We build presses and tilting tables, and want to replace the hydraulic cylinders that move them. We need an electric linear actuator that hangs between two pins and pushes or pulls along its own line.

1. Volume: 300 a year, built to order.
2. Stroke 400 mm. Thrust both ways: 6.8 kN lasting, 13.6 kN peak. Top speed 50 mm/s, and at least 30 mm/s at lasting thrust.
3. Closed length between pins: 950 mm at most. Cross-section of the space: 280 x 140 mm. Mass: 30 kg at most.
4. Rear joint: 30 mm pin, parallel to the 140 mm side; our bracket's tongue needs a 38 mm gap and has a 35 mm end radius. Front joint: 25 mm pin, roughly square to the rear one; the tongue needs a 32 mm gap and has a 30 mm end radius. The front joint must be settable by 10 degrees at fitting.
5. The machine guides the load, but won't stop the output end from turning. Allow 10 kg across the front pin.
6. Life: 500,000 full out-and-back cycles at lasting thrust.
7. It must hold 6.8 kN with the power off, and know its position when power returns.
8. Stopping position within 0.5 mm.
9. A full-speed overrun at either end must not damage it.
10. Supply: our cabinets' 220 V, 400 W servo drives, with 24 V DC available. End-position switches must be an option, using our 5 mm drop-in slot type.
11. Indoors, 5 to 40 °C, with dust, oil mist and machine vibration. Regreasing of the drive must need no dismantling.
12. Works cost: 1,600 euros at most.

The maker is a general machine builder with sheet-metal work, welding, turning, grinding, milling and assembly. Outside suppliers offer castings, forgings, mouldings, extrusions, rubber goods, heat treatment, coatings and catalogue drive parts.

**Design reasoning**

**From thrust to motor**

The actuator hangs on two pins, so the main load is axial: 6.8 kN for hours and 13.6 kN for short pushes, in both directions. At 30 mm/s the lasting thrust is only 204 W of output. The 400 W drive is enough if I waste little of it.

That rules out a sliding screw. At an efficiency of about 0.35 and a 10 mm lead it needs 6,950 x 0.010 / (2π x 0.35) = 32 N m, counting 150 N of seal drag. At 30 mm/s, or 180 rpm, that is 600 W, more than the drive has. A ball screw at 0.9 needs 12.3 N m, or 12.7 with bearing drag. A 5 mm lead would halve the torque, but 500,000 cycles would then take 80 million turns. A 25 mm screw rated at 29 kN gives (29 / 6.95)³ = 73 million. With a 10 mm lead the job takes 40 million, so I choose 25 x 10.

A stock 400 W motor gives 1.27 N m at 3,000 rpm. I need roughly 13:1 between it and the screw. A belt alone would need about 15 and 200 teeth at 5 mm pitch, and the large pulley would be 318 mm across in a 140 mm space. So a bought 10:1 planetary gearbox does most of the work, and a belt from 36 to 48 teeth does the rest: 13.3:1. The motor then works at 12.7 / (13.3 x 0.97 x 0.97) + 0.2 = 1.21 N m. That is only 5% in hand. At 3,000 rpm the rod moves at 37.5 mm/s, and at 4,000 rpm at 50 mm/s. The drive limits torque to 2.2 N m, which gives the peak thrust.

**Folding the drive back**

With motor and gearbox in line behind the screw, their 129 + 114 mm replace the 61 mm belt box, and the closed pin distance becomes 1,028 mm. That misses 950. Beside the barrel they cost width instead: the box is 245 x 120 mm, and the pins are 846 mm apart closed and 1,246 mm open.

The belt is a steel-cord AT5, 32 mm wide and 460 mm long, which sets the shafts 124.63 mm apart. At peak it pulls 24.7 N m / 38.2 mm = 650 N. I tension each span to 330 N, so the slack side just stays taut. The gearbox slides in slots. Its screws pull on a steel nut plate sunk into the back of the box plate, and a jack screw in the end of the box draws that plate outward.

**Thrust through the bearings**

Two 7304 B angular contact bearings stand back to back in the bearing block. When the rod pulls, their outer rings press on a step in the block. When it pushes, they press on the steel bearing cover and its eight M5 screws. At 3.5 N m each screw clamps with about 3.5 kN, so 28 kN in all. Six would give 21 kN: enough for the 13.6 kN peak, but not for the 22 kN that I estimate for a full-speed overrun at the front end.

The cover's flange stands 1 mm clear of the block so that all the clamping reaches the rings, and so it bends. The screws pull 7.5 mm outside the middle of the rings' faces, which makes 28,000 x 7.5 / 2π = 33,400 N mm round the flange. It is 7 mm thick, with 9.5 mm of width left at a screw hole: 33,400 x 6 / (9.5 x 7²) = 430 MPa, leaving out the spigot's help. C45 could dish at that, so the cover is quenched and tempered 42CrMo4, which yields at about 650 MPa. Half as much torque again would dish even this. Ground C45 spacers carry the load between screw shoulder, inner rings and lock nut.

The screw's far end runs in a small bearing inside an acetal guide, which slides in the hollow rod. Sag is slight, but the free end would otherwise be a long cantilever on a vibrating machine.

**A rod that can't turn**

The ball nut bolts into an aluminium piston, which carries the 50 / 40 mm rod. Taking the whole open length as rod, buckling starts at π² x 193,000 x 181,000 / 1,246² = 222 kN. The screw is the slimmer column: with 453 mm from bearings to nut at full stroke, and a core of about 21 mm, it buckles at π² x 206,000 x 9,550 / 453² = 95 kN, still seven times the peak. The 10 kg across the tip, 519 mm beyond the bush, bends the rod with 51 N m, or 7 MPa.

At peak the nut tries to turn the piston with about 24 N m. A bronze shoe on a 12 x 8 mm steel rail takes this as 690 N at 35 mm radius, about 3 MPa on the shoe. The rail is key steel, screwed into a seat in the barrel's bore, so the bore needs no machined key.

The barrel is an aluminium extrusion. A round tube would need clamps for the switches, while the extrusion has their slots and the notches for four tie rods in its section. In steel its 2,250 mm² x 554 mm would add 6 kg and could take the whole past 30 kg. A magnet strip in the piston trips the switches.

The barrel's length follows from the travel: 554 less the two spigots (7 and 9), two 8 mm buffers and the 112 mm piston leaves 410. That is 400 with 5 mm spare at each end.

**What 300 a year and 1,600 euros allow**

At this volume I mill the block, box plate, belt housing and cap from 6061. Castings would need patterns or dies, and nearly all the same faces would still need machining. The extrusion's die is the one large tool I accept, because it removes so much milling. The belt housing is one pocketed piece, which saves a rear cover and its seam. The screw is rolled, grade C7, not ground: its lead error is about 0.07 mm over the stroke, well inside 0.5. Motor, gearbox, belt, pulleys, bearings and seals come from catalogues.

The rod is stainless tube, ground and hard chromed. Clevis, fork and rod plug are C45 steel, since pins swing in two of them and a fine thread loads the third. In the fork, the pin bears 13,600 / (2 x 11 x 25) = 25 MPa. The fork turns on its M24 x 1.5 stud to the machine's angle, and a thin nut locks it.

The motor has a 24 V brake and a multi-turn absolute encoder, backed by a cell at the drive. Both of its sockets face away from the barrel, and the two cables run from there to the cabinet. Nothing electrical moves with the rod.

**Building and greasing it**

Bearings and cover go into the block first. The screw follows with nut, piston and tip guide already on it, and is locked from behind. Then come the rod, the barrel with its rail, the tie rods and the cap. The box plate and geared motor are bolted on, the belt is hung and tensioned, and the housing closes over it. Clevis and fork go on last.

For greasing, the rod is driven 77 mm out. The port in the barrel then lies over a hole in the piston and a nipple in the ball nut, and a needle nozzle reaches it.

**Check against the brief**

The model lacks the screw's own brake and the speed sensor that are required below.

- Volume, 300 a year: the processes suit it, as no piece needs a mould; the machine hours are still to be added up.
- Stroke: met, 400 mm.
- Lasting thrust 6.8 kN: not shown. The sum gives 1.21 of 1.27 N m, but the friction figures are assumed, so it is to be tested warm. If it fails, the belt's ratio must rise, for which there is speed in hand.
- Peak thrust 13.6 kN: met on paper at 2.2 N m, with the cover clamped by 28 kN.
- Speed: 50 mm/s met, at 4,000 of the motor's 5,000 rpm; 37.5 mm/s at lasting thrust hangs on the warm test.
- Closed length: met, 846 mm, with 104 mm left for the screw's brake. Cross-section: met, 245 x 120 mm.
- Mass: estimated at 23 to 26 kg without the screw's brake; to be weighed with it.
- Pins, gaps and tongues: met. The tongues have 40 mm of room at the rear pin and 33 mm at the front, for radii of 35 and 30 mm. The fork sets to any angle.
- Rotation: met by rail and shoe. Side load of 10 kg: met, 7 MPa in the rod at the bush, where 304 steel yields at about 200.
- Life: screw met at 73 million turns against 40; thrust bearings estimated at 60 million. Belt, gearbox, seals and shoe are to be tested.
- Holding: missed if the belt breaks. With the belt whole, the motor's brake gives 1.5 x 13.3 = 20 N m at the screw, and 6.8 kN turns it back with 10.8 N m at most. But the brake sits behind the belt, so a broken belt releases the load. Before release the screw must get a 24 V spring brake of its own, within the 104 mm left in the closed length, and a speed sensor that trips it when screw and motor disagree. Still to be worked out are a brake of more than 10.8 N m that fits the cross-section, a longer screw end to carry it, a housing that takes the thrust round it to the clevis, and the sensor's place. The load's drop before it grips is to be tested.
- Position after power loss: met while the backup cell lasts, if the buyer's drives hold one and read this encoder.
- Stopping within 0.5 mm: lead error met; the whole chain is to be tested.
- Overrun: to be tested. I estimate 22 kN and a 2.7 mm squeeze of the buffer. At the front end the cover takes it, and its 8 x 3.5 = 28 kN of clamping would keep the joint shut. But tightening by torque can leave a quarter less, 21 kN, so the clamping is to be measured; if it falls short, the cover must be thicker and its screws tighter. In the overrun the belt pulls 38.9 N m / 38.2 mm = 1,020 N, and above 660 N its slack side goes loose. If it jumps a tooth, it needs more tension.
- Supply: met for 220 V and 400 W; whether the buyer's drives read this encoder and hold its cell is to be asked. Switches: the slots fit; the magnet's reach through the wall is to be tested.
- Dust, oil mist, vibration and temperature: to be tested. The rod is sealed and the barrel breathes through a filter, but the box seam has no gasket and must get a bead of sealant.
- Greasing: met for the screw, at one rod position only. Thrust bearings are greased for life; rail, shoe and bands only at assembly. If that grease doesn't outlast the life test, they need a port too.
- Cost: not costed. Milled pieces, the rolled screw, the one-piece housing and catalogue drive parts serve it, but the screw's brake and speed sensor add to it. The whole must be costed against the 1,600 euros before release.

design.py (build123d, millimetres) builds the pieces and their assembly, and ends with product, the parts list, where each made piece names the folder of its shop programs. Its other words: bodies: what moves as one, the first standing still; joins: how the copies of a body hold; joints: a tree, each at 0 in the pose drawn; flexible: thin and springy; stops: copies that meet at the end of a range; couples: gears, screws, belts and cables; cables: drawn only; order: each copy with the way it comes from, and how far; show: about six seconds of the product at work; stands: false if it is held, hung or bolted down; mounted: what a wall, door or bench holds; in_place: wound, tied or threaded where it sits; carries: the load of its use; yearly: how many are made in a year; spec: the ratings, loads, sizes and flows of such a product; drives: what moves each axis; tools: tool points with their payload; unit: two parts of one bought reducer or screw; tolerances: datums, sizes and fits that matter, by piece. Part 1 of 3:

FILE: design.py
"""Fold-back servo electric cylinder, frame 95, stroke 400, with rear clevis and rod fork.

The rod runs along +x from the front face of the belt box. Each piece is drawn with its z along the rod,
its x toward the side away from the motor, and its y up."""
import math

from build123d import *


# ---- Main sizes
FRAME, FRAME_CORNER = 95, 4  # end blocks: square, corner chamfer
AXIS_Z = 60
STROKE = 400
SPARE = 5  # travel left before each buffer
LEAD = 10
EDGE = 0.5  # chamfer of edges, and lead-in
RIM = 0.4  # chamfer round the faces of the box
PLAY = 0.05  # comes off each spigot

# ---- Threads and pins
PITCH = {3: 0.5, 4: 0.7, 5: 0.8, 6: 1, 8: 1.25, 10: 1.5}
CORE = {4: 3.3, 5: 4.2, 6: 5, 8: 6.8, 10: 8.5}
CLEAR = {3: 3.4, 4: 4.5, 5: 5.5, 6: 6.6, 10: 11}
HEAD = {2.5: (4.5, 2), 3: (5.5, 2.5), 4: (7, 3), 5: (8.5, 4), 6: (10, 5), 10: (16, 8)}  # ISO 4762: head, key
SUNK = {4: (8.96, 2.5), 5: (11.2, 3)}  # ISO 10642: head, key
FINE = 1.5  # pitch of the threads on rod and plug
RELIEF, RELIEF_DEPTH = 3, 1.1  # their undercuts
DOWEL_D, DOWEL_L, DOWEL_DRILL, DOWEL_SEAT, DOWEL_SLIP, DOWEL_DEPTH = 4, 12, 3.8, 3.98, 4.1, 7
DOWEL_AT, PLATE_DOWEL = (41.5, 21.5), (41.5, -21.5)  # clock block, barrel and cap, and the plate

# ---- Belt drive, AT5
BELT_PITCH, BELT_W, BELT_L, DRIVE_TEETH, SCREW_TEETH = 5, 32, 460, 36, 48
BELT_LAND, BELT_BACK, BELT_TOOTH = 0.61, 0.89, (3.6, 2.5, 1.2)  # from the pitch line; tooth: root, tip, height
DRIVE_R, SCREW_R = [teeth * BELT_PITCH / (2 * math.pi) for teeth in (DRIVE_TEETH, SCREW_TEETH)]
HALF_SPAN = (BELT_L - math.pi * (DRIVE_R + SCREW_R)) / 4
CENTRES = round(HALF_SPAN + math.sqrt(HALF_SPAN ** 2 - (SCREW_R - DRIVE_R) ** 2 / 2), 2)  # screw to motor, with the belt taut
BELT_LEAN = math.asin((SCREW_R - DRIVE_R) / CENTRES)
PULLEY_W, PULLEY_FLANGE_D, PULLEY_FLANGE_T, PULLEY_GAP, PULLEY_LEAD_IN = 37, 62, 1.5, 1.5, 0.3
PULLEY_HUB_D, SCREW_HUB_L, DRIVE_HUB_L = 36, 32, 30  # the hubs end this far behind the pulleys' front faces
PULLEY_RIM_D, PULLEY_WEB, PULLER_PCD = 64, 10, 50  # the steel pulley is webbed, with two M5 for a puller
SCREW_KEY, DRIVE_KEY = (5, 28, 3, 2.3), (6, 32, 3.5, 2.8)  # DIN 6885: width, length, depth in shaft, in hub
END_WASHER_D, END_WASHER_T = 30, 4

# ---- Belt box
BOX_H, BOX_L = 2 * AXIS_Z, 245
BOX_END, BOX_MIDDLE = AXIS_Z - BOX_L, AXIS_Z - BOX_L / 2
PLATE_T, HOUSING_T = 13, 48
BOX_SCREWS = [(BOX_MIDDLE + k * 106.5, side * 53) for k in (-1, 0, 1) for side in (-1, 1)]
BOX_SCREW_L, BOX_TAP, BOX_CBORE = 20, 16, (10.5, 6.5)
BOX_DOWELS = [(BOX_MIDDLE + side * 116.5, side * 20) for side in (-1, 1)]
BELT_ROOM, BELT_ROOM_DEPTH = BELT_BACK + 1.5, 40  # the wall stands this far outside the pitch line
DRIVE_ROOM_L, DRIVE_ROOM_W, DRIVE_ROOM_R, DRIVE_ROOM_DEPTH = 96, 96, 12, 43
LOW_CBORE, LOW_HEAD = (17, 6.5), (6, 7)  # DIN 7984 M10: counterbore; height and key of the head
BLOCK_SCREW_L = 25
SLIDE_IN, SLIDE_OUT = 3, 1  # the gearbox slides to fit and tension the belt
NUT_PLATE_W, NUT_PLATE_R, NUT_PLATE_T, NUT_PLATE_HOLE, NUT_PLATE_SINK = 90, 8, 8, 48, 9.5
SLIDE_TRAVEL, SLIDE_MIDDLE = SLIDE_IN + SLIDE_OUT, -CENTRES + (SLIDE_IN - SLIDE_OUT) / 2
NUT_POCKET = (NUT_PLATE_W + SLIDE_TRAVEL + 1, NUT_PLATE_W + 1, NUT_PLATE_R + 0.5)
JACK_D, JACK_L, JACK_TAP, JACK_CBORE = 5, 20, 14, (9, 5.5)  # the jack screw draws the nut plate, and the gearbox with it, toward the end of the box
JACK_Z = NUT_PLATE_SINK - NUT_PLATE_T / 2

# ---- Rear clevis
CLEVIS_W, CLEVIS_CORNER, CLEVIS_T = 112, 7, 18
CLEVIS_PIN_Z, CLEVIS_PIN_D, LUG_R = 58, 30, 32
LUG_SPAN, LUG_GAP = 58, 38
CLEVIS_SPIGOT_D, CLEVIS_SPIGOT_L = 40, 3
CLEVIS_PATTERN, CLEVIS_CBORE, CLEVIS_SCREW_L, CLEVIS_TAP = 90, (17.5, 10.5), 25, 20
CLEVIS_DOWEL = (CLEVIS_PATTERN / 2, 0)

# ---- Barrel, tie rods, key rail
BLOCK_L, BARREL_L, CAP_L = 45, 554, 28
BARREL_W, BARREL_FLAT, NOTCH_AT, NOTCH_R, RIDGE_R = 93, 54, 30.5, 6, 1.5
BORE, BORE_DRAWN = 80, 79.7  # honed, and as extruded
BARREL_DOWEL_D = 4.3  # drilled in a jig, so wider than the others
SEAT_D, SEAT_L = 82, 9.5  # bored seats of the spigots
SLOT_PITCH, SLOT_MOUTH, SLOT_LIP, SLOT_W, SLOT_DEPTH = 33, 5.3, 1.5, 6.5, 5
TIE_D, TIE_PATTERN = 10, 72
TIE_IN, TIE_THREAD, TIE_TAP = 18, 22, 21  # length in the block, thread at each end, tapped depth
TIE_NUT_D, TIE_NUT_L, TIE_NUT_KEY, TIE_NUT_SOCKET, TIE_NUT_BORE = 16, 19, 10, 6, (10.2, 7)
TIE_CBORE = (TIE_NUT_D + 0.5, TIE_NUT_L + 0.5)
TIE_L = TIE_IN + BARREL_L + CAP_L - TIE_CBORE[1] + TIE_NUT_L - TIE_NUT_BORE[1] - 0.5
RAIL_W, RAIL_H, RAIL_L, RAIL_SEAT = 12, 8, 510, 40.2  # key steel; the seat's distance from the axis
RAIL_FIRST, RAIL_PITCH, RAIL_COUNT, RAIL_SCREW_L = 40, 80, 7, 12
RAIL_SCREWS = [RAIL_FIRST + k * RAIL_PITCH for k in range(RAIL_COUNT)]
RAIL_END = (RAIL_L - (RAIL_COUNT - 1) * RAIL_PITCH) / 2
PORT_Z, PORT_COLLAR_D, PORT_HEAD_D, PORT_HEAD_H = 110, 14, 10, 6
PORT_D, PORT_THREAD_L = 8, 6  # the grease port, M8, passes a needle nozzle 6 across

# ---- Spigots of block and cap
BLOCK_SPIGOT, CAP_SPIGOT = 7, 9
NOSE_D, NOSE_L = 60, 2  # centres the buffer
BUFFER_D, BUFFER_T = 76, 8  # 90 Shore A; a full-speed overrun squeezes it 2.7, and it has room to bulge for 3
ORING_D, ORING_CORD, ORING_GROOVE_D, ORING_GROOVE_W, ORING_Z = 78, 2, 78.8, 2.7, 2

# ---- Thrust bearings: a matched pair of 7304 B, back to back, whose load centres lie 46 apart
BEARING_BORE, BEARING_OD, BEARING_W = 20, 52, 15  # the preload is ground into the rings, and is there once they are clamped
BALL_D, BALL_PCD, BALLS, INNER_LANDS, OUTER_LANDS = 10, 36.5, 9, (27, 32), (41, 45.5)
COVER_REACH, COVER_GAP = 4, 1  # the cover's spigot clamps the outer rings, and its flange stays clear of the block
STEP_Z, STEP_D = COVER_REACH + 2 * BEARING_W, 44
COVER_D, COVER_T = 74, 7
COVER_PCD, COVER_SCREWS, COVER_SCREW_L, COVER_TAP = 63, 8, 20, 16
SPACER_D, SPACER_L, SPACER_BORE = 28, 7, BEARING_BORE + PLAY
LOCKNUT_AF, LOCKNUT_D, LOCKNUT_T, LOCKNUT_SET_Z = 30, 36, 11, 7.5  # RN20, M20 x 1
VENT_Z, VENT_D, VENT_DEPTH, BREATHER_L = 39, 4, 14, 7

# ---- Ball screw 25 x 10, with a DIN 69051 flanged nut
SCREW_D, SCREW_L = 25, 540
DRIVE_END_D, END_TAP = 17, 18
TIP_D, TIP_L, TIP_GROOVE_D, TIP_SHOULDER_D = 15, 10, 14.3, 18
NUT_D, NUT_L, NUT_FLANGE_D, NUT_FLANGE_T, NUT_FLATS, NUT_PCD = 40, 85, 62, 12, 48, 51
NUT_HOLES = [(NUT_PCD / 2 * math.cos(math.radians(a)), NUT_PCD / 2 * math.sin(math.radians(a))) for a in (0, 45, 135, 180, 225, 315)]
NUT_SCREW_L, NUT_TAP = 25, 15
OIL_D, OIL_DEPTH, OIL_WAY_D = 6, 7.5, 3  # the nut's M6 oil hole, in the upper flat of its flange, leads into the ball track
NIPPLE_AF, NIPPLE_H, NIPPLE_L = 7, 3.5, 5.5  # funnel nipple DIN 3405
TIP_BEARING_D, TIP_BEARING_W = 28, 7  # 6902
GUIDE_D, GUIDE_L, GUIDE_LIP, GUIDE_LIP_D, GUIDE_GROOVE_D = 39.6, 13, 2, 25, 29.4
GUIDE_SEAT_D, GUIDE_VENT_D, GUIDE_VENT_PCD = TIP_BEARING_D - 0.08, 2, 34.6
SHAFT_CLIP_T, SHAFT_CLIP_BACK, SHAFT_CLIP_LUG, SHAFT_CLIP_LUG_W, SHAFT_CLIP_GAP, SHAFT_CLIP_HOLE = 1, 2.2, 3.6, 3.4, 3.3, 1.7  # DIN 471, 15; it turns inside the guide's lip
BORE_CLIP_T, BORE_CLIP_BACK, BORE_CLIP_LUG, BORE_CLIP_GAP, BORE_CLIP_HOLE = 1.2, 2.9, 4.8, 5.4, 2  # DIN 472, 28; it stands behind the bearing, away from the other's lugs

# ---- Piston
PISTON_D, PISTON_L, SKIRT_D, SKIRT_L = 79, 112, 64, 19
ROD_THREAD_D, ROD_SEAT_Z, ROD_PILOT_Z = 48, 84, 101  # M48 x 1.5; beyond it a bore of the rod's own size centres the rod
BAND_GROOVE_D, BAND_GROOVE_W, BAND_T, BAND_W, BAND_Z = 74.9, 10, 2.5, 9.7, (20, 98)
MAGNET_GROOVE_D, MAGNET_W, MAGNET_T, MAGNET_Z = 72, 6, 3, 32
KEYWAY_W, KEYWAY_FLOOR = 14, 31  # passes the rail
SHOE_W, SHOE_L, SHOE_H, SHOE_R, SHOE_FLOOR, SHOE_SEAT, SHOE_Z, SHOE_HOLES = 20, 46, 10, 6, 3.5, 28, 63, 26
SHOE_SLOT, SHOE_SCREW_L = RAIL_W + 0.1, 10
SHOE_FLARE = (2, 0.7)  # leads the rail in: along, across
SHOE_POCKET = (SHOE_L + 0.2, SHOE_W, SHOE_R)
GREASE_D, GREASE_Z = 8, SKIRT_L - NUT_FLANGE_T / 2  # the nozzle passes through the skirt to the nipple in the nut

# ---- Rod, its guide and its end
ROD_D, ROD_BORE, ROD_L = 50, 40, 507
ROD_GROUND = ROD_D - 0.08  # 20 microns of hard chrome bring it to 50 f7
ROD_RECESS = (NUT_D + 1, 10)  # clears the end of the ball nut
ROD_BEVEL, ROD_BEVEL_DEPTH = 2.5, 0.9  # 20 degrees; leads the seal's lip on
BUSH_D, BUSH_L = 55, 20
LAND_D, LAND_L = 50.5, 2
SEAL_D, SEAL_H, SEAL_GROOVE_W = 60, 7, 8
WIPER_D, WIPER_GROOVE_W, WIPER_LIP_D, WIPER_H = 58, 4, 55, 7
PLUG_THREAD_D, PLUG_PILOT_D, PLUG_PILOT_L, PLUG_IN = 42, 42.5, 12, 30  # M42 x 1.5
SET_GROOVE_D, SET_GROOVE_W, SET_SCREW = 41.5, 5, 4
COLLAR_D, COLLAR_L, COLLAR_FLATS, COLLAR_SET = 49, 10, 46, -20  # the rod seal passes over the collar without touching it
STUD_D, JAM_NUT_AF, JAM_NUT_T = 24, 36, 12  # M24 x 1.5, ISO 8675 thin nut
FORK_W, FORK_GAP, FORK_BASE, FORK_PIN_Z, FORK_PIN_D = 54, 32, 16, 49, 25
FORK_SET = -7  # degrees; the fork is turned to suit the machine, then locked by its nut
STUD_L = JAM_NUT_T + FORK_BASE - 1  # ends just short of the fork's gap; its thread bears 41 MPa at peak thrust

# ---- Planetary gearbox, size 90: pilot 80, four M6 on a 100 circle, keyed shaft 22
GEAR_FLANGE_W, GEAR_FLANGE_D, GEAR_FLANGE_T, GEAR_PCD, GEAR_SCREW_L = 90, 123, 12, 100, 25
GEAR_PILOT_D, GEAR_PILOT_L, GEAR_SHAFT_D, GEAR_SHOULDER = 80, 3, 22, 5
GEAR_SLOT_W = GEAR_PILOT_D + 0.1
NECK_D, NECK_BLEND, RING_D, RING_Z, RING_L = 85, 1.5, 90, 36, 33
INPUT_T, INPUT_STEP, INPUT_L, INPUT_D, INPUT_W, INPUT_PCD = 6, 2, 23, 77, 68, 83
ADAPTER_W, ADAPTER_D, ADAPTER_L, ACCESS_D, ACCESS_AT = 71, 92, 37, 12, (12, 21)
ADAPTER_PCD, ADAPTER_GRIP = 61, 8  # its four screws
MODULE, SUN, PLANET, PLANETS, GEAR_Z, GEAR_W, PLANET_PIN_D = 0.7, 12, 48, 3, 46, 16, 14
RING = SUN + 2 * PLANET
RATIO = 1 + RING / SUN
PLANET_R = MODULE * (SUN + PLANET) / 2
OUTPUT_BEARING, OUTPUT_BEARING_Z = (25, 52, 15), (4, 21)  # 6205
OUTPUT_CLIP = (23.9, 29.9, 1.2)  # DIN 471: groove, outside, thickness
SHAFT_SEAL_W = 6
INPUT_BEARING, INPUT_BEARING_Z = (25, 47, 12), 76  # 6005

# ---- Servo motor, 60 mm flange: pilot 50, four M5 on a 70 circle, shaft 14 x 30
MOTOR_W, MOTOR_PILOT_D, MOTOR_PILOT_L, MOTOR_PCD, MOTOR_SHAFT_D, MOTOR_SHAFT_L = 60, 50, 3, 70, 14, 30
MOTOR_FLANGE_T, MOTOR_CASE_END, MOTOR_BRAKE_END, MOTOR_L, MOTOR_FLUTE_R, MOTOR_SCREW_L = 7, 69, 97, 114, 5.5, 20
STATOR_D, STATOR_BORE, STATOR_Z, STATOR_L, STATOR_SLOTS, END_TURN = 54, 29, 20, 32, 12, 6
FRONT_BEARING, FRONT_BEARING_Z, REAR_BEARING, REAR_BEARING_Z = (15, 35, 11), 1, (10, 30, 9), 66  # 6202, 6200
BRAKE_Z, BRAKE_D, BRAKE_DISC_Z, ENCODER_DISC_Z, BOARD_Z, BOARD_D = 77, 48, 89, 100, 104, 44
EARTH_AT, EARTH_SCREW_L = (-19.5, 11), 6  # M3
POWER_Z, SIGNAL_Z, SIGNAL_FOOT, LABEL_Z, LABEL_SIZE, END_LABEL_SIZE = 62, 108, 6, 31, (19, 31), (24, 24)
COVER_NOTCHES = [(17, 27, 2), (-15, 27, 11), (27, 17, 11), (-17, -27, 2), (15, -27, 11), (-27, 17, 2)]  # screws of the encoder cover: x, y, seat
WASHER = {5: (5.3, 9, 1), 6: (6.4, 11, 1.6)}  # ISO 7092
SPRING_WASHER = {5: (5.1, 8.8, 1.6), 6: (6.1, 9.9, 1.6)}  # DIN 7980

# ---- Places along the rod
BARREL_X = BLOCK_L
CAP_X = BARREL_X + BARREL_L
REAR_X = -PLATE_T - HOUSING_T
PISTON_X = BARREL_X + PORT_Z - GREASE_Z
OUT = PISTON_X - (BARREL_X + BLOCK_SPIGOT + BUFFER_T + SPARE)
ROD_X = PISTON_X + ROD_SEAT_Z
PLUG_X = ROD_X + ROD_L
FORK_X = PLUG_X + COLLAR_L + JAM_NUT_T
SHOULDER_X = STEP_Z + SPACER_L
LOCKNUT_X = COVER_REACH - SPACER_L
TIP_X = SHOULDER_X + SCREW_L
PULLEY_X = -PLATE_T - PULLEY_GAP
SCREW_END_X, SHAFT_END_X = PULLEY_X - SCREW_HUB_L + 1, PULLEY_X - DRIVE_HUB_L + 1
SCREW_KEY_X, DRIVE_KEY_X = (SCREW_END_X + PULLEY_X) / 2, (SHAFT_END_X - GEAR_SHOULDER) / 2
INPUT_X = RING_Z + RING_L
ADAPTER_X = INPUT_X + INPUT_L
CLAMP_X = ADAPTER_X + ACCESS_AT[1]
MOTOR_X = ADAPTER_X + ADAPTER_L
CAP_BACK = -CAP_SPIGOT - NOSE_L
SEAL_Z = CAP_BACK + BUSH_L + LAND_L
WIPER_Z = SEAL_Z + SEAL_GROOVE_W + LAND_L

UP = (Align.CENTER, Align.CENTER, Align.MIN)
DOWN = (Align.CENTER, Align.CENTER, Align.MAX)
FLIP = Rot(180, 0, 0)
TOP, BOTTOM, MOTOR_SIDE = Rot(-90, 0, 0), Rot(90, 0, 0), Rot(0, -90, 0)  # turn z toward that face


def square(side):
    return [(i * side / 2, j * side / 2) for i, j in ((1, 1), (-1, 1), (-1, -1), (1, -1))]


def circle(d, count, start=0):
    return [(d / 2 * math.cos(math.radians(start + 360 * k / count)), d / 2 * math.sin(math.radians(start + 360 * k / count))) for k in range(count)]


def on_face(points, z, turn=Rot(0, 0, 0)):
    return [Pos(x, y, z) * turn for x, y in points]


TIE_HOLES = square(TIE_PATTERN)
CLEVIS_HOLES = square(CLEVIS_PATTERN)
COVER_HOLES = circle(COVER_PCD, COVER_SCREWS, 22.5)  # no head stands in the way of the lock nut's set screw
GEAR_HOLES = circle(GEAR_PCD, 4, 45)
MOTOR_HOLES = circle(MOTOR_PCD, 4, 45)
INPUT_HOLES = circle(INPUT_PCD, 4, 30) + circle(INPUT_PCD, 2, 150)
ADAPTER_HOLES = circle(ADAPTER_PCD, 4, 22.5)
GUIDE_VENTS = circle(GUIDE_VENT_PCD, 3)
PULLER_HOLES = circle(PULLER_PCD, 2, 90)
PLANET_PINS = circle(2 * PLANET_R, PLANETS)


# ---- Features that many pieces share
def half_section(points):
    """The sketch of a turned piece, from (diameter, z) corners."""
    with BuildSketch(Plane.XZ) as sketch:
        Polygon(*[(d / 2, z) for d, z in points], align=None)
    return sketch.sketch


def ring_section(bore, outside, z0, z1):
    return half_section([(bore, z0), (outside, z0), (outside, z1), (bore, z1)])


def drilled(d, depth):
    Cylinder(d / 2, depth, align=DOWN, mode=Mode.SUBTRACT)


def sunk(d):
    """A 90 degree countersink, d across at the face."""
    Cone(0, d / 2, d / 2, align=DOWN, mode=Mode.SUBTRACT)


def tapped(d, depth):
    drilled(d, depth)
    drilled(CORE[d], depth + 3 * PITCH[d])


def dowel_seat():
    drilled(DOWEL_SEAT, DOWEL_DEPTH)
    drilled(DOWEL_DRILL, DOWEL_DEPTH + 1)
    sunk(DOWEL_D + 0.6)


def dowel_hole(d=DOWEL_SLIP):
    drilled(d, DOWEL_DEPTH)
    sunk(d + 0.6)


def cut_square(side, corner, length=None, centre=(0, 0)):
    """A square or oblong with chamfered corners."""
    with BuildSketch() as sketch:
        with Locations(centre):
            Rectangle(length or side, side)
        chamfer(sketch.vertices(), corner)
    return sketch.sketch


def box_outline():
    return cut_square(BOX_H, EDGE, BOX_L, (BOX_MIDDLE, 0))


def spigot_profile(length):
    """From the face of block or cap outward: the spigot in the barrel's seat, and the buffer's nose."""
    d = SEAT_D - PLAY
    return [(d, 0), (d, length - EDGE), (d - 2 * EDGE, length), (NOSE_D, length), (NOSE_D, length + NOSE_L - EDGE), (NOSE_D - 2 * EDGE, length + NOSE_L)]


# ---- Belt box
def gearbox_slots(width, points):
    with BuildSketch() as sketch:
        with Locations((SLIDE_MIDDLE, 0)):
            with Locations(*points):
                SlotCenterToCenter(SLIDE_TRAVEL, width)
    return sketch.sketch


def nut_plate_pocket():
    with BuildSketch() as sketch:
        with Locations((SLIDE_MIDDLE, 0)):
            RectangleRounded(*NUT_POCKET)
    return sketch.sketch


def make_box_plate():
    with BuildPart() as plate:
        extrude(box_outline(), PLATE_T)
        chamfer(plate.edges().group_by(Axis.Z)[-1], RIM)
        extrude(gearbox_slots(GEAR_SLOT_W, [(0, 0)]), PLATE_T, mode=Mode.SUBTRACT)
        chamfer(plate.faces().sort_by(Axis.Z)[-1].inner_wires()[0].edges(), EDGE)
        extrude(gearbox_slots(CLEAR[6], GEAR_HOLES), PLATE_T, mode=Mode.SUBTRACT)
        extrude(nut_plate_pocket(), NUT_PLATE_SINK, mode=Mode.SUBTRACT)
        with Locations((0, 0, PLATE_T)):  # pilots on the bearing cover
            drilled(COVER_D, PLATE_T)
            Cone(COVER_D / 2, COVER_D / 2 + EDGE, EDGE, align=DOWN, mode=Mode.SUBTRACT)
        with Locations(*on_face(BOX_SCREWS, PLATE_T)):
            drilled(CLEAR[6], PLATE_T)
            drilled(*BOX_CBORE)
        with Locations(*on_face(TIE_HOLES, 0, FLIP)):
            drilled(CLEAR[10], PLATE_T)
            drilled(*LOW_CBORE)
        with Locations(*on_face([PLATE_DOWEL], PLATE_T), *on_face(BOX_DOWELS, 0, FLIP)):
            dowel_hole()
        with Locations(Pos(BOX_END, 0, JACK_Z) * MOTOR_SIDE):
            drilled(CLEAR[JACK_D], JACK_L)
            drilled(*JACK_CBORE)
    return plate.part


def belt_tangents(grow):
    """Where the upper span leaves the screw's pulley and meets the drive pulley, grow outside the pitch line."""
    return [(x - (r + grow) * math.sin(BELT_LEAN), (r + grow) * math.cos(BELT_LEAN)) for x, r in ((0, SCREW_R), (-CENTRES, DRIVE_R))]


def belt_outline(grow):
    (x0, y0), (x1, y1) = belt_tangents(grow)
    with BuildSketch() as sketch:
        with BuildLine():
            ThreePointArc((x0, -y0), (SCREW_R + grow, 0), (x0, y0))
            Line((x0, y0), (x1, y1))
            ThreePointArc((x1, y1), (-CENTRES - DRIVE_R - grow, 0), (x1, -y1))
            Line((x1, -y1), (x0, -y0))
        make_face()
    return sketch.sketch


def drive_room():
    with BuildSketch() as sketch:
        with Locations((-CENTRES, 0)):
            RectangleRounded(DRIVE_ROOM_L, DRIVE_ROOM_W, DRIVE_ROOM_R)
    return sketch.sketch


def make_belt_housing():
    with BuildPart() as housing:
        extrude(box_outline(), -HOUSING_T)
        chamfer(housing.edges().group_by(Axis.Z)[0], RIM)
        extrude(belt_outline(BELT_ROOM), -BELT_ROOM_DEPTH, mode=Mode.SUBTRACT)
        extrude(drive_room(), -DRIVE_ROOM_DEPTH, mode=Mode.SUBTRACT)
        with Locations(*on_face([(0, 0)], -HOUSING_T, FLIP)):  # seat of the clevis
            drilled(CLEVIS_SPIGOT_D, HOUSING_T)
            Cone(CLEVIS_SPIGOT_D / 2, CLEVIS_SPIGOT_D / 2 + EDGE, EDGE, align=DOWN, mode=Mode.SUBTRACT)
        with Locations(*BOX_SCREWS):
            tapped(6, BOX_TAP)
        with Locations(*on_face(CLEVIS_HOLES, -HOUSING_T, FLIP)):
            tapped(10, CLEVIS_TAP)
        with Locations(*on_face(BOX_DOWELS, 0), *on_face([CLEVIS_DOWEL], -HOUSING_T, FLIP)):
            dowel_seat()
    return housing.part


def make_nut_plate():
    with BuildPart() as plate:
        with BuildSketch():
            RectangleRounded(NUT_PLATE_W, NUT_PLATE_W, NUT_PLATE_R)
            Circle(NUT_PLATE_HOLE / 2, mode=Mode.SUBTRACT)
        extrude(amount=NUT_PLATE_T)
        with Locations(*on_face(GEAR_HOLES, NUT_PLATE_T)):
            drilled(6, NUT_PLATE_T)
        with Locations(Pos(-NUT_PLATE_W / 2, 0, NUT_PLATE_T / 2) * MOTOR_SIDE):
            tapped(JACK_D, JACK_TAP)
    return plate.part


def lug_outline(plane, radius, pin_z, foot):
    """A lug seen along its pin: straight sides from its foot, and a round end."""
    with BuildSketch(plane) as sketch:
        with Locations((0, pin_z)):
            Circle(radius)
            Rectangle(2 * radius, pin_z - foot, align=(Align.CENTER, Align.MAX))
    return sketch.sketch


def make_rear_clevis():
    with BuildPart() as clevis:
        extrude(cut_square(CLEVIS_W, CLEVIS_CORNER), CLEVIS_T)
        extrude(lug_outline(Plane.XZ, LUG_R, CLEVIS_PIN_Z, CLEVIS_T), LUG_SPAN / 2, both=True)
        with Locations((0, 0, CLEVIS_T)):
            Box(CLEVIS_W, LUG_GAP, CLEVIS_PIN_Z + LUG_R, align=UP, mode=Mode.SUBTRACT)
        with Locations(Pos(0, LUG_SPAN / 2, CLEVIS_PIN_Z) * TOP, Pos(0, -LUG_SPAN / 2, CLEVIS_PIN_Z) * BOTTOM):  # for a 30 mm pin
            drilled(CLEVIS_PIN_D, LUG_SPAN / 2)
            Cone(CLEVIS_PIN_D / 2, CLEVIS_PIN_D / 2 + EDGE, EDGE, align=DOWN, mode=Mode.SUBTRACT)
        Cylinder((CLEVIS_SPIGOT_D - PLAY) / 2, CLEVIS_SPIGOT_L, align=DOWN)
        chamfer(clevis.edges().sort_by(Axis.Z)[0], EDGE)
        with Locations(*on_face(CLEVIS_HOLES, CLEVIS_T)):
            drilled(CLEAR[10], CLEVIS_T)
            drilled(*CLEVIS_CBORE)
        with Locations(*on_face([CLEVIS_DOWEL], 0, FLIP)):
            dowel_hole()
    return clevis.part


# ---- Bearing block
BLOCK_BORE = [(BEARING_OD + 2 * EDGE, 0), (BEARING_OD, EDGE), (BEARING_OD, STEP_Z), (STEP_D, STEP_Z), (STEP_D, BLOCK_L + BLOCK_SPIGOT + NOSE_L)]


def make_bearing_block():
    front = BLOCK_L + BLOCK_SPIGOT + NOSE_L
    with BuildPart() as block:
        extrude(cut_square(FRAME, FRAME_CORNER), BLOCK_L)
        revolve(half_section([(0, BLOCK_L), *[(d, BLOCK_L + z) for d, z in spigot_profile(BLOCK_SPIGOT)], (0, front)]), Axis.Z)
        revolve(ring_section(ORING_GROOVE_D, SEAT_D, BLOCK_L + ORING_Z, BLOCK_L + ORING_Z + ORING_GROOVE_W), Axis.Z, mode=Mode.SUBTRACT)
        revolve(half_section([(0, 0), *BLOCK_BORE, (0, front)]), Axis.Z, mode=Mode.SUBTRACT)
        with Locations(*on_face(TIE_HOLES, BLOCK_L), *on_face(TIE_HOLES, 0, FLIP)):  # tie rods in front, the plate's screws behind
            tapped(TIE_D, TIE_TAP)
        with Locations(*on_face(COVER_HOLES, 0, FLIP)):
            tapped(5, COVER_TAP)
        with Locations(*on_face([DOWEL_AT], BLOCK_L), *on_face([PLATE_DOWEL], 0, FLIP)):
            dowel_seat()
        with Locations(Pos(0, -FRAME / 2, VENT_Z) * BOTTOM):  # breather, and its way into the barrel
            drilled(8, BREATHER_L + 3)
            drilled(CORE[8], VENT_DEPTH)
            drilled(VENT_D, FRAME / 2)
    return block.part


COVER_BACK = -COVER_GAP - COVER_T
COVER_OUTSIDE = [(COVER_D - PLAY - 2 * EDGE, COVER_BACK), (COVER_D - PLAY, COVER_BACK + EDGE), (COVER_D - PLAY, -COVER_GAP), (BEARING_OD - PLAY, -COVER_GAP),
                 (BEARING_OD - PLAY, COVER_REACH - EDGE), (BEARING_OD - PLAY - 2 * EDGE, COVER_REACH)]
COVER_BORE = [(STEP_D + 2 * EDGE, COVER_REACH), (STEP_D, COVER_REACH - EDGE), (STEP_D, COVER_BACK)]


def make_bearing_cover():
    with BuildPart() as cover:
        revolve(half_section(COVER_OUTSIDE + COVER_BORE), Axis.Z)
        with Locations(*on_face(COVER_HOLES, -COVER_GAP)):
            drilled(CLEAR[5], COVER_T)
    return cover.part


def make_bearing_spacer():
    with BuildPart() as spacer:
        revolve(ring_section(SPACER_BORE, SPACER_D, 0, SPACER_L), Axis.Z)
        chamfer(spacer.edges().filter_by(GeomType.CIRCLE), EDGE)
    return spacer.part


def make_end_washer():
    with BuildPart() as washer:
        revolve(ring_section(CLEAR[6], END_WASHER_D, 0, END_WASHER_T), Axis.Z)
        chamfer(washer.edges().filter_by(GeomType.CIRCLE).group_by(SortBy.RADIUS)[-1], EDGE)
    return washer.part


def make_buffer():
    with BuildPart() as buffer:
        revolve(ring_section(NOSE_D, BUFFER_D, 0, BUFFER_T), Axis.Z)
    return buffer.part


# ---- Barrel
def barrel_section(bore=BORE):
    half, flat = BARREL_W / 2, BARREL_FLAT / 2
    quarter = [(half, flat), (NOTCH_AT, NOTCH_AT), (flat, half)]
    with BuildSketch() as section:
        Polygon(*quarter, *[(-y, x) for x, y in quarter], *[(-x, -y) for x, y in quarter], *[(y, -x) for x, y in quarter], align=None)
        fillet(section.vertices().group_by(SortBy.DISTANCE)[0], NOTCH_R)
        fillet(section.vertices().group_by(SortBy.DISTANCE)[-1], RIDGE_R)
        with GridLocations(SLOT_PITCH, BARREL_W, 2, 2):
            Rectangle(SLOT_MOUTH, 2 * SLOT_LIP + 1, mode=Mode.SUBTRACT)
        with GridLocations(SLOT_PITCH, BARREL_W - SLOT_DEPTH - SLOT_LIP, 2, 2):
            RectangleRounded(SLOT_W, SLOT_DEPTH - SLOT_LIP, EDGE, mode=Mode.SUBTRACT)
        Circle(bore / 2, mode=Mode.SUBTRACT)
        Rectangle(RAIL_SEAT, RAIL_W + 0.2, align=(Align.MAX, Align.CENTER), mode=Mode.SUBTRACT)
    return section.sketch


BARREL_SEAT = [(SEAT_D + 2 * EDGE, 0), (SEAT_D, EDGE), (SEAT_D, SEAT_L), (BORE + 2 * EDGE, SEAT_L), (BORE - 1, SEAT_L + EDGE + 0.5)]


def make_barrel():
    seat = [*BARREL_SEAT, (BORE - 1, 0)]
    with BuildPart() as barrel:
        extrude(barrel_section(), BARREL_L)
        revolve(half_section(seat), Axis.Z, mode=Mode.SUBTRACT)
        revolve(half_section([(d, BARREL_L - z) for d, z in seat]), Axis.Z, mode=Mode.SUBTRACT)
        with Locations(*[Pos(-BARREL_W / 2, 0, z) * MOTOR_SIDE for z in RAIL_SCREWS]):
            drilled(CLEAR[5], BARREL_W / 2)
            sunk(SUNK[5][0])
        with Locations(Pos(0, BARREL_W / 2, PORT_Z) * TOP):
            drilled(PORT_D, BARREL_W / 2)
        with Locations(*on_face([DOWEL_AT], BARREL_L), *on_face([DOWEL_AT], 0, FLIP)):
            dowel_hole(BARREL_DOWEL_D)
    return barrel.part


def make_key_rail():
    with BuildPart() as rail:
        Box(RAIL_L, RAIL_W, RAIL_H, align=DOWN)
        with GridLocations(RAIL_PITCH, 1, RAIL_COUNT, 1):
            drilled(5, RAIL_H)
    return rail.part


def make_tie_rod():
    with BuildPart() as rod:
        Cylinder(TIE_D / 2, TIE_L, align=UP)
        chamfer(rod.edges().filter_by(GeomType.CIRCLE), RELIEF_DEPTH)
    return rod.part


def make_tie_rod_nut():
    with BuildPart() as nut:
        revolve(ring_section(TIE_D, TIE_NUT_D, 0, TIE_NUT_L), Axis.Z)
        chamfer(nut.edges().filter_by(GeomType.CIRCLE).group_by(SortBy.RADIUS)[-1], EDGE)
        with Locations((0, 0, TIE_NUT_L)):
            drilled(*TIE_NUT_BORE)
        with BuildSketch(Plane.XY.offset(TIE_NUT_L)):
            RegularPolygon(TIE_NUT_KEY / 2, 6, major_radius=False)
        extrude(amount=-TIE_NUT_SOCKET, mode=Mode.SUBTRACT)
    return nut.part


# ---- Front cap
CAP_BORE = [(BUSH_D + 0.8, CAP_BACK), (BUSH_D, CAP_BACK + 1), (BUSH_D, CAP_BACK + BUSH_L), (LAND_D, CAP_BACK + BUSH_L),
            (LAND_D, WIPER_Z + WIPER_GROOVE_W), (WIPER_LIP_D, WIPER_Z + WIPER_GROOVE_W), (WIPER_LIP_D, CAP_L)]


def make_front_cap():
    with BuildPart() as cap:
        extrude(cut_square(FRAME, FRAME_CORNER), CAP_L)
        revolve(half_section([(0, 0), *[(d, -z) for d, z in spigot_profile(CAP_SPIGOT)], (0, CAP_BACK)]), Axis.Z)
        revolve(ring_section(ORING_GROOVE_D, SEAT_D, -ORING_Z - ORING_GROOVE_W, -ORING_Z), Axis.Z, mode=Mode.SUBTRACT)
        revolve(half_section([(0, CAP_BACK), *CAP_BORE, (0, CAP_L)]), Axis.Z, mode=Mode.SUBTRACT)
        revolve(ring_section(ROD_D, SEAL_D, SEAL_Z, SEAL_Z + SEAL_GROOVE_W), Axis.Z, mode=Mode.SUBTRACT)
        revolve(ring_section(ROD_D, WIPER_D, WIPER_Z, WIPER_Z + WIPER_GROOVE_W), Axis.Z, mode=Mode.SUBTRACT)
        with Locations(*on_face(TIE_HOLES, CAP_L)):
            drilled(CLEAR[10], CAP_L)
            drilled(*TIE_CBORE)
        with Locations(*on_face([DOWEL_AT], 0, FLIP)):
            dowel_seat()
    return cap.part


# ---- Piston, rod and fork
def make_piston():
    outside = [(PISTON_D - 2 * EDGE, 0), (PISTON_D, EDGE), (PISTON_D, PISTON_L - EDGE), (PISTON_D - 2 * EDGE, PISTON_L)]
    inside = [(ROD_D + 2 * EDGE, PISTON_L), (ROD_D, PISTON_L - EDGE), (ROD_D, ROD_PILOT_Z), (ROD_THREAD_D, ROD_PILOT_Z), (ROD_THREAD_D, ROD_SEAT_Z + RELIEF),
              (ROD_THREAD_D + 0.4, ROD_SEAT_Z + RELIEF), (ROD_THREAD_D + 0.4, ROD_SEAT_Z), (NUT_D, ROD_SEAT_Z), (NUT_D, SKIRT_L + EDGE), (NUT_D + 2 * EDGE, SKIRT_L),
              (SKIRT_D, SKIRT_L), (SKIRT_D, EDGE), (SKIRT_D + 2 * EDGE, 0)]
    with BuildPart() as piston:
        revolve(half_section(outside + inside), Axis.Z)
        for z in BAND_Z:
            revolve(ring_section(BAND_GROOVE_D, BORE, z, z + BAND_GROOVE_W), Axis.Z, mode=Mode.SUBTRACT)
        revolve(ring_section(MAGNET_GROOVE_D, BORE, MAGNET_Z, MAGNET_Z + MAGNET_W), Axis.Z, mode=Mode.SUBTRACT)
        with Locations(*on_face(NUT_HOLES, SKIRT_L, FLIP)):
            tapped(6, NUT_TAP)
        with BuildSketch(Plane(Pos(-KEYWAY_FLOOR, 0, SHOE_Z) * MOTOR_SIDE)):
            Rectangle(2 * PISTON_L, KEYWAY_W)
        extrude(amount=BORE / 2, mode=Mode.SUBTRACT)
        with BuildSketch(Plane(Pos(-SHOE_SEAT, 0, SHOE_Z) * MOTOR_SIDE)):
            RectangleRounded(*SHOE_POCKET)
        extrude(amount=BORE / 2, mode=Mode.SUBTRACT)
        with Locations(*[Pos(-SHOE_SEAT, 0, SHOE_Z + side * SHOE_HOLES / 2) * MOTOR_SIDE for side in (-1, 1)]):
            drilled(4, SHOE_SEAT)
        with Locations(Pos(0, PISTON_D / 2, GREASE_Z) * TOP):
            drilled(GREASE_D, PISTON_D / 2)
    return piston.part


def shoe_outline():
    with BuildSketch() as sketch:
        RectangleRounded(SHOE_L, SHOE_W - PLAY, SHOE_R)
    return sketch.sketch


SHOE_WALL = [(side * (SHOE_L / 2 + k * SHOE_FLARE[0]), SHOE_SLOT / 2 + (k + 1) * SHOE_FLARE[1]) for side, k in ((-1, 2), (-1, -1), (1, -1), (1, 2))]


def make_guide_shoe():
    with BuildPart() as shoe:
        extrude(shoe_outline(), SHOE_H)
        with BuildSketch(Plane.XY.offset(SHOE_FLOOR)):
            Polygon(*[(x, -y) for x, y in SHOE_WALL], *SHOE_WALL[::-1], align=None)
        extrude(amount=SHOE_H, mode=Mode.SUBTRACT)
        with Locations(*[(side * SHOE_HOLES / 2, 0, SHOE_FLOOR) for side in (-1, 1)]):
            drilled(CLEAR[4], SHOE_FLOOR)
            sunk(SUNK[4][0])
    return shoe.part


ROD_THREAD_L = ROD_PILOT_Z - ROD_SEAT_Z - RELIEF + 1  # the rod seats on its end face
ROD_SOCKET_L = PLUG_IN + 2  # end of the plug's thread in the rod
ROD_MOUTH = [(ROD_RECESS[0] + 2 * EDGE, 0), (ROD_RECESS[0], EDGE), ROD_RECESS, (ROD_BORE, ROD_RECESS[1] + 1)]


def make_rod():
    d, neck, shoulder = ROD_GROUND, ROD_THREAD_D - 2 * RELIEF_DEPTH, ROD_THREAD_L + RELIEF
    outside = [(neck, 0), (ROD_THREAD_D, RELIEF_DEPTH), (ROD_THREAD_D, ROD_THREAD_L), (neck, ROD_THREAD_L), (neck, shoulder), (d - 2 * EDGE, shoulder), (d, shoulder + EDGE),
               (d, ROD_L - ROD_BEVEL), (d - 2 * ROD_BEVEL_DEPTH, ROD_L)]
    inside = [(PLUG_PILOT_D + 2 * EDGE, ROD_L), (PLUG_PILOT_D, ROD_L - EDGE), (PLUG_PILOT_D, ROD_L - PLUG_PILOT_L - 1), (PLUG_THREAD_D, ROD_L - PLUG_PILOT_L - 1),
              (PLUG_THREAD_D, ROD_L - ROD_SOCKET_L), (PLUG_PILOT_D, ROD_L - ROD_SOCKET_L), (PLUG_PILOT_D, ROD_L - ROD_SOCKET_L - RELIEF),
              (ROD_BORE, ROD_L - ROD_SOCKET_L - RELIEF), *ROD_MOUTH[::-1]]
    with BuildPart() as rod:
        revolve(half_section(outside + inside), Axis.Z)
        with Locations(Pos(0, -ROD_D / 2, ROD_L - PLUG_PILOT_L / 2) * BOTTOM):  # set screw of the plug
            drilled(SET_SCREW, ROD_D / 2)
    return rod.part


def make_rod_plug():
    pilot, neck, collar = PLUG_PILOT_D - PLAY, PLUG_THREAD_D - 2 * RELIEF_DEPTH, COLLAR_D
    stud_neck, end = STUD_D - 2 * RELIEF_DEPTH, COLLAR_L + STUD_L
    with BuildPart() as plug:
        revolve(half_section([(0, -PLUG_IN), (neck, -PLUG_IN), (PLUG_THREAD_D, RELIEF_DEPTH - PLUG_IN), (PLUG_THREAD_D, -PLUG_PILOT_L - RELIEF), (neck, -PLUG_PILOT_L - RELIEF),
                              (neck, -PLUG_PILOT_L), (pilot - 2 * EDGE, -PLUG_PILOT_L), (pilot, EDGE - PLUG_PILOT_L), (pilot, 0), (collar, 0), (collar, COLLAR_L - EDGE),
                              (collar - 2 * EDGE, COLLAR_L), (stud_neck, COLLAR_L), (stud_neck, COLLAR_L + RELIEF), (STUD_D, COLLAR_L + RELIEF), (STUD_D, end - RELIEF_DEPTH),
                              (stud_neck, end), (0, end)]), Axis.Z)
        revolve(ring_section(SET_GROOVE_D, ROD_D, -(PLUG_PILOT_L + SET_GROOVE_W) / 2, -(PLUG_PILOT_L - SET_GROOVE_W) / 2), Axis.Z, mode=Mode.SUBTRACT)
        with GridLocations(COLLAR_FLATS + ROD_D, 1, 2, 1):  # spanner flats
            Box(ROD_D, ROD_D, COLLAR_L, align=UP, mode=Mode.SUBTRACT)
    return plug.part


def make_fork():
    with BuildPart() as fork:
        extrude(lug_outline(Plane.YZ, FORK_W / 2, FORK_PIN_Z, 0), FORK_W / 2, both=True)
        with Locations((0, 0, FORK_BASE)):
            Box(FORK_GAP, FORK_W, FORK_PIN_Z + FORK_W, align=UP, mode=Mode.SUBTRACT)
            drilled(STUD_D, FORK_BASE)
        with Locations(Pos(-FORK_W / 2, 0, FORK_PIN_Z) * MOTOR_SIDE, Pos(FORK_W / 2, 0, FORK_PIN_Z) * MOTOR_SIDE * FLIP):  # for a 25 mm pin
            drilled(FORK_PIN_D, FORK_W / 2)
            Cone(FORK_PIN_D / 2, FORK_PIN_D / 2 + EDGE, EDGE, align=DOWN, mode=Mode.SUBTRACT)
    return fork.part


GUIDE_GROOVE_Z, GUIDE_GROOVE_W = GUIDE_LIP + TIP_BEARING_W, 1.3  # DIN 472


def make_tip_guide():
    with BuildPart() as guide:
        revolve(half_section([(GUIDE_LIP_D, 0), (GUIDE_D - 2 * EDGE, 0), (GUIDE_D, EDGE), (GUIDE_D, GUIDE_L - EDGE), (GUIDE_D - 2 * EDGE, GUIDE_L), (GUIDE_SEAT_D + 2 * EDGE, GUIDE_L),
                              (GUIDE_SEAT_D, GUIDE_L - EDGE), (GUIDE_SEAT_D, GUIDE_LIP), (GUIDE_LIP_D, GUIDE_LIP)]), Axis.Z)
        revolve(ring_section(GUIDE_LIP_D, GUIDE_GROOVE_D, GUIDE_GROOVE_Z, GUIDE_GROOVE_Z + GUIDE_GROOVE_W), Axis.Z, mode=Mode.SUBTRACT)
        with Locations(*on_face(GUIDE_VENTS, GUIDE_L)):  # let the air in the rod pass
            drilled(GUIDE_VENT_D, GUIDE_L)
    return guide.part


# ---- Bought: fasteners, rings and seals
def make_cap_screw(d, length, head_h=None, key=None):
    head_d, head_h, key = HEAD[d][0], head_h or d, key or HEAD[d][1]
    tip = min(0.1 * d, 0.6)
    with BuildPart() as screw:
        revolve(half_section([(0, -length), (d - 2 * tip, -length), (d, tip - length), (d, 0), (head_d, 0), (head_d, 0.9 * head_h), (head_d - 0.18 * head_h, head_h), (0, head_h)]), Axis.Z)
        with BuildSketch(Plane.XY.offset(head_h)):
            RegularPolygon(key / 2, 6, major_radius=False)
        extrude(amount=-0.55 * head_h, mode=Mode.SUBTRACT)
    return screw.part


def washer_stack(d):
    return WASHER[d][2] + SPRING_WASHER[d][2]


def make_sems_screw(d, length):
    """A cap screw with its plain and spring washers captive, from the face of the plain one."""
    (_, plain_d, plain_t), (_, spring_d, spring_t) = WASHER[d], SPRING_WASHER[d]
    with BuildPart() as screw:
        with Locations((0, 0, washer_stack(d))):
            add(make_cap_screw(d, length))
        Cylinder(plain_d / 2, plain_t, align=UP)
        revolve(half_section([(0, plain_t), (spring_d - 0.6, plain_t), (spring_d, plain_t + 0.3), (spring_d, plain_t + spring_t - 0.3), (spring_d - 0.6, plain_t + spring_t), (0, plain_t + spring_t)]), Axis.Z)
    return screw.part


def make_sunk_screw(d, length):
    head_d, key = SUNK[d]
    with BuildPart() as screw:
        revolve(half_section([(0, -length), (0.8 * d, -length), (d, 0.1 * d - length), (d, (d - head_d) / 2), (head_d, 0), (0, 0)]), Axis.Z)
        with BuildSketch():
            RegularPolygon(key / 2, 6, major_radius=False)
        extrude(amount=-0.44 * d, mode=Mode.SUBTRACT)
    return screw.part


def make_grub(d, length, key):
    """A set screw or a flush plug, from its top face down."""
    with BuildPart() as grub:
        Cylinder(d / 2, length, align=DOWN)
        chamfer(grub.edges().filter_by(GeomType.CIRCLE).sort_by(Axis.Z)[0], 0.12 * d)
        with BuildSketch():
            RegularPolygon(key / 2, 6, major_radius=False)
        extrude(amount=-0.4 * length, mode=Mode.SUBTRACT)
    return grub.part


def make_grease_plug():
    with BuildPart() as plug:
        revolve(half_section([(0, -PORT_THREAD_L), (PORT_D - 1, -PORT_THREAD_L), (PORT_D, EDGE - PORT_THREAD_L), (PORT_D, 0), (PORT_COLLAR_D, 0), (PORT_COLLAR_D, 1.5), (PORT_HEAD_D + 1, 2.5),
                              (PORT_HEAD_D + 1, PORT_HEAD_H - EDGE), (PORT_HEAD_D, PORT_HEAD_H), (0, PORT_HEAD_H)]), Axis.Z)
        with BuildSketch(Plane.XY.offset(PORT_HEAD_H)):
            RegularPolygon(HEAD[6][1] / 2, 6, major_radius=False)
        extrude(amount=-3.5, mode=Mode.SUBTRACT)
    return plug.part


def make_grease_nipple():
    with BuildPart() as nipple:
        with BuildSketch():
            RegularPolygon(NIPPLE_AF / 2, 6, major_radius=False)
        extrude(amount=NIPPLE_H)
        Cylinder(OIL_D / 2, NIPPLE_L, align=DOWN)
        with Locations((0, 0, NIPPLE_H)):  # the funnel, and the way through; its check ball is left out
            sunk(NIPPLE_AF - 1)
            drilled(OIL_WAY_D - 1, NIPPLE_H + NIPPLE_L)
    return nipple.part


def make_dowel():
    with BuildPart() as pin:
        Cylinder(DOWEL_D / 2, DOWEL_L, align=UP)
        chamfer(pin.edges().filter_by(GeomType.CIRCLE), 0.1 * DOWEL_D)
    return pin.part


def make_ring(bore, outside, width, gap=0, edge=0):
    """A washer, bush or bearing ring; with a gap toward -x, a split one."""
    with BuildPart() as ring:
        revolve(ring_section(bore, outside, 0, width), Axis.Z)
        if edge:
            chamfer(ring.edges().filter_by(GeomType.CIRCLE).group_by(SortBy.RADIUS)[-1], edge)
        if gap:
            Box(outside, gap, width, align=(Align.MAX, Align.CENTER, Align.MIN), mode=Mode.SUBTRACT)
    return ring.part


def make_shaft_circlip():
    inner, across = TIP_GROOVE_D / 2, (SHAFT_CLIP_GAP + SHAFT_CLIP_LUG_W) / 2
    down = math.sqrt((inner + SHAFT_CLIP_LUG - SHAFT_CLIP_HOLE) ** 2 - across ** 2)
    with BuildPart() as clip:
        with BuildSketch() as flat:
            with Locations((0, 0.2 * SHAFT_CLIP_BACK)):  # the ring thins toward its lugs
                Circle(inner + 0.8 * SHAFT_CLIP_BACK)
            with Locations((-across, -0.6 * inner), (across, -0.6 * inner)):
                Rectangle(SHAFT_CLIP_LUG_W, inner + SHAFT_CLIP_LUG, align=(Align.CENTER, Align.MAX))
            Circle(inner + SHAFT_CLIP_LUG, mode=Mode.INTERSECT)
            Circle(inner, mode=Mode.SUBTRACT)
            Rectangle(SHAFT_CLIP_GAP, 2 * inner, align=(Align.CENTER, Align.MAX), mode=Mode.SUBTRACT)
            fillet(flat.vertices(), 0.15 * SHAFT_CLIP_BACK)
            with Locations((-across, -down), (across, -down)):  # for the pliers
                Circle(SHAFT_CLIP_HOLE / 2, mode=Mode.SUBTRACT)
        extrude(amount=SHAFT_CLIP_T)
    return clip.part

def make_bore_circlip():
    outer, across = GUIDE_GROOVE_D / 2, BORE_CLIP_GAP / 2 + BORE_CLIP_HOLE
    reach = outer - BORE_CLIP_LUG + BORE_CLIP_HOLE
    turn = math.asin(across / reach)
    with BuildPart() as clip:
        with BuildSketch() as flat:
            Circle(outer + BORE_CLIP_BACK)
            with Locations((0, -0.2 * BORE_CLIP_BACK)):  # the ring thins toward its lugs
                Circle(outer - 0.8 * BORE_CLIP_BACK, mode=Mode.SUBTRACT)
            with Locations(Rot(0, 0, math.degrees(turn)) * Pos(-BORE_CLIP_GAP / 4, -outer)):
                Rectangle(2 * BORE_CLIP_HOLE + BORE_CLIP_GAP / 2, 2 * BORE_CLIP_LUG)
            mirror(about=Plane.YZ)
            Circle(outer, mode=Mode.INTERSECT)
            Rectangle(BORE_CLIP_GAP, 2 * outer, align=(Align.CENTER, Align.MAX), mode=Mode.SUBTRACT)
            fillet(flat.vertices(), 0.2 * BORE_CLIP_BACK)
            with Locations(*[(side * across, -reach * math.cos(turn)) for side in (-1, 1)]):  # for the pliers
                Circle(BORE_CLIP_HOLE / 2, mode=Mode.SUBTRACT)
        extrude(amount=BORE_CLIP_T)
    return clip.part


def make_ball_bearing(bore, outside, width):
    """Both rings of a shielded bearing in one, with the shields set back."""
    wall = 0.15 * (outside - bore)
    with BuildPart() as bearing:
        revolve(ring_section(bore, outside, 0, width), Axis.Z)
        for z in (0, width - EDGE):
            revolve(ring_section(bore + 2 * wall, outside - 2 * wall, z, z + EDGE), Axis.Z, mode=Mode.SUBTRACT)
    return bearing.part


def make_o_ring():
    with BuildPart() as ring:
        Torus((ORING_D + ORING_CORD) / 2, ORING_CORD / 2)
    return ring.part


def make_jam_nut():
    corner = JAM_NUT_AF / math.cos(math.radians(30))
    drop = (corner - 0.95 * JAM_NUT_AF) / 2 * math.tan(math.radians(30))
    with BuildPart() as nut:
        with BuildSketch():
            RegularPolygon(JAM_NUT_AF / 2, 6, major_radius=False)
        extrude(amount=JAM_NUT_T)
        revolve(half_section([(STUD_D, 0), (0.95 * JAM_NUT_AF, 0), (corner + 0.1, drop), (corner + 0.1, JAM_NUT_T - drop), (0.95 * JAM_NUT_AF, JAM_NUT_T), (STUD_D, JAM_NUT_T)]), Axis.Z, mode=Mode.INTERSECT)
    return nut.part


def make_lock_nut():
    with BuildPart() as nut:
        revolve(half_section([(BEARING_BORE, 0), (SPACER_D, 0), (LOCKNUT_D, 2), (LOCKNUT_D, LOCKNUT_T), (BEARING_BORE, LOCKNUT_T)]), Axis.Z)
        Box(LOCKNUT_AF, LOCKNUT_AF, LOCKNUT_T, align=UP, mode=Mode.INTERSECT)
        with Locations(Pos(0, -LOCKNUT_AF / 2, LOCKNUT_SET_Z) * BOTTOM):
            drilled(SET_SCREW, LOCKNUT_AF / 2)
    return nut.part


def make_key(width, length):
    with BuildPart() as key:
        with BuildSketch():
            SlotOverall(length, width)
        extrude(amount=width)
    return key.part


def make_rod_seal():
    """The lips stand 0.4 into rod and groove, and press on both."""
    with BuildPart() as seal:
        revolve(half_section([(ROD_D + a * (SEAL_D - ROD_D), b * SEAL_H) for a, b in
                              [(0.5, 0.55), (0.3, 1), (0.08, 1), (-0.08, 0.82), (0.05, 0.4), (0.05, 0), (0.95, 0), (0.95, 0.4), (1.08, 0.82), (0.92, 1), (0.7, 1)]]), Axis.Z)
    return seal.part


def make_wiper():
    with BuildPart() as wiper:
        revolve(half_section([(ROD_D + 1.5, 0), (WIPER_D, 0), (WIPER_D, WIPER_GROOVE_W), (WIPER_LIP_D, WIPER_GROOVE_W), (WIPER_LIP_D - 1, WIPER_H - 1.5), (ROD_D + 1, WIPER_H),
                              (ROD_GROUND, WIPER_H), (ROD_GROUND, WIPER_H - 1), (ROD_D + 1.5, WIPER_GROOVE_W)]), Axis.Z)
    return wiper.part


def make_shaft_seal(shaft_d, seat_d):
    case = [(0.93, 0), (1, 0.1), (1, 0.9), (0.93, 1), (0.76, 1), (0.72, 0.28)]
    lip = [(0.35, 0.28), (0.3, 0.42), (0.45, 0.62), (0.42, 0.88), (0.27, 0.95), (0, 0.74), (0, 0.7), (0.24, 0.28), (0.26, 0)]
    with BuildPart() as seal:
        revolve(half_section([(shaft_d + a * (seat_d - shaft_d), b * SHAFT_SEAL_W) for a, b in case + lip]), Axis.Z)
    return seal.part


# ---- Bought: thrust bearings and ball screw
def make_bearing_outer_ring():
    """From its back, where the high shoulder is, with a seal in each face."""
    (high, low), middle = OUTER_LANDS, BEARING_W / 2
    with BuildPart() as ring:
        revolve(half_section([(high, 0), (BEARING_OD, 0), (BEARING_OD, BEARING_W), (low, BEARING_W), (low, middle), (high, middle)]), Axis.Z)
        chamfer(ring.edges().filter_by(GeomType.CIRCLE).group_by(SortBy.RADIUS)[-1], 0.6)
        with Locations((0, 0, middle)):
            Torus(BALL_PCD / 2, BALL_D / 2 + 0.04, mode=Mode.SUBTRACT)
        for inside, outside, z in zip(INNER_LANDS, OUTER_LANDS, (1, BEARING_W - 2)):
            revolve(ring_section(inside + 0.2, outside, z, z + 1), Axis.Z)
    return ring.part


def make_bearing_inner_ring():
    """With its balls; its high shoulder is at the far face."""
    (low, high), middle = INNER_LANDS, BEARING_W / 2
    with BuildPart() as ring:
        revolve(half_section([(BEARING_BORE, 0), (low, 0), (low, middle + 1), (high, middle + 4), (high, BEARING_W), (BEARING_BORE, BEARING_W)]), Axis.Z)
        chamfer(ring.edges().filter_by(GeomType.CIRCLE).group_by(SortBy.RADIUS)[0], 0.6)
        with Locations((0, 0, middle)):
            with PolarLocations(BALL_PCD / 2, BALLS, 20):
                Sphere(BALL_D / 2)
    return ring.part


def key_place(shaft_d, key, x):
    """Where a key lies on its shaft."""
    return Pos(shaft_d / 2 - key[2], 0, x) * Rot(0, 90, 0)


def keyseat(shaft_d, key, x):
    with BuildSketch(Plane(key_place(shaft_d, key, x))) as sketch:
        SlotOverall(key[1], key[0])
    return sketch.sketch


def make_ball_screw():
    clip = TIP_X + TIP_BEARING_W
    with BuildPart() as screw:  # the ball track is drawn at its outside diameter
        revolve(half_section([(0, SCREW_END_X), (DRIVE_END_D - 1, SCREW_END_X), (DRIVE_END_D, SCREW_END_X + EDGE), (DRIVE_END_D, PULLEY_X), (BEARING_BORE - 0.6, PULLEY_X), (BEARING_BORE, PULLEY_X + 0.3),
                              (BEARING_BORE, SHOULDER_X), (SCREW_D, SHOULDER_X), (SCREW_D, TIP_X - 3), (TIP_SHOULDER_D, TIP_X - 3), (TIP_SHOULDER_D, TIP_X), (TIP_D, TIP_X), (TIP_D, clip), (TIP_GROOVE_D, clip),
                              (TIP_GROOVE_D, clip + 1.1), (TIP_D, clip + 1.1), (TIP_D, TIP_X + TIP_L - EDGE), (TIP_D - 1, TIP_X + TIP_L), (0, TIP_X + TIP_L)]), Axis.Z)
        extrude(keyseat(DRIVE_END_D, SCREW_KEY, SCREW_KEY_X), DRIVE_END_D, mode=Mode.SUBTRACT)
        with Locations(Pos(0, 0, SCREW_END_X) * FLIP):
            drilled(6, END_TAP)
    return screw.part


def make_ball_nut():
    with BuildPart() as nut:
        Cylinder(NUT_FLANGE_D / 2, NUT_FLANGE_T, align=DOWN)
        Box(NUT_FLANGE_D + 1, NUT_FLATS, NUT_FLANGE_T, align=DOWN, mode=Mode.INTERSECT)
        Cylinder((NUT_D - 0.02) / 2, NUT_L - NUT_FLANGE_T, align=UP)
        chamfer(nut.edges().filter_by(GeomType.CIRCLE).sort_by(Axis.Z)[-1], 0.8)
        Hole(SCREW_D / 2)
        with Locations(*NUT_HOLES):
            drilled(CLEAR[6], NUT_FLANGE_T)
        with Locations(Pos(0, NUT_FLATS / 2, -NUT_FLANGE_T / 2) * TOP):
            drilled(OIL_D, OIL_DEPTH)
            drilled(OIL_WAY_D, NUT_FLATS / 2)
        with Locations((0, 0, -NUT_FLANGE_T), (0, 0, NUT_L - NUT_FLANGE_T)):  # seats of the wipers
            Cylinder((SCREW_D + NUT_D) / 4, 2, mode=Mode.SUBTRACT)
    return nut.part
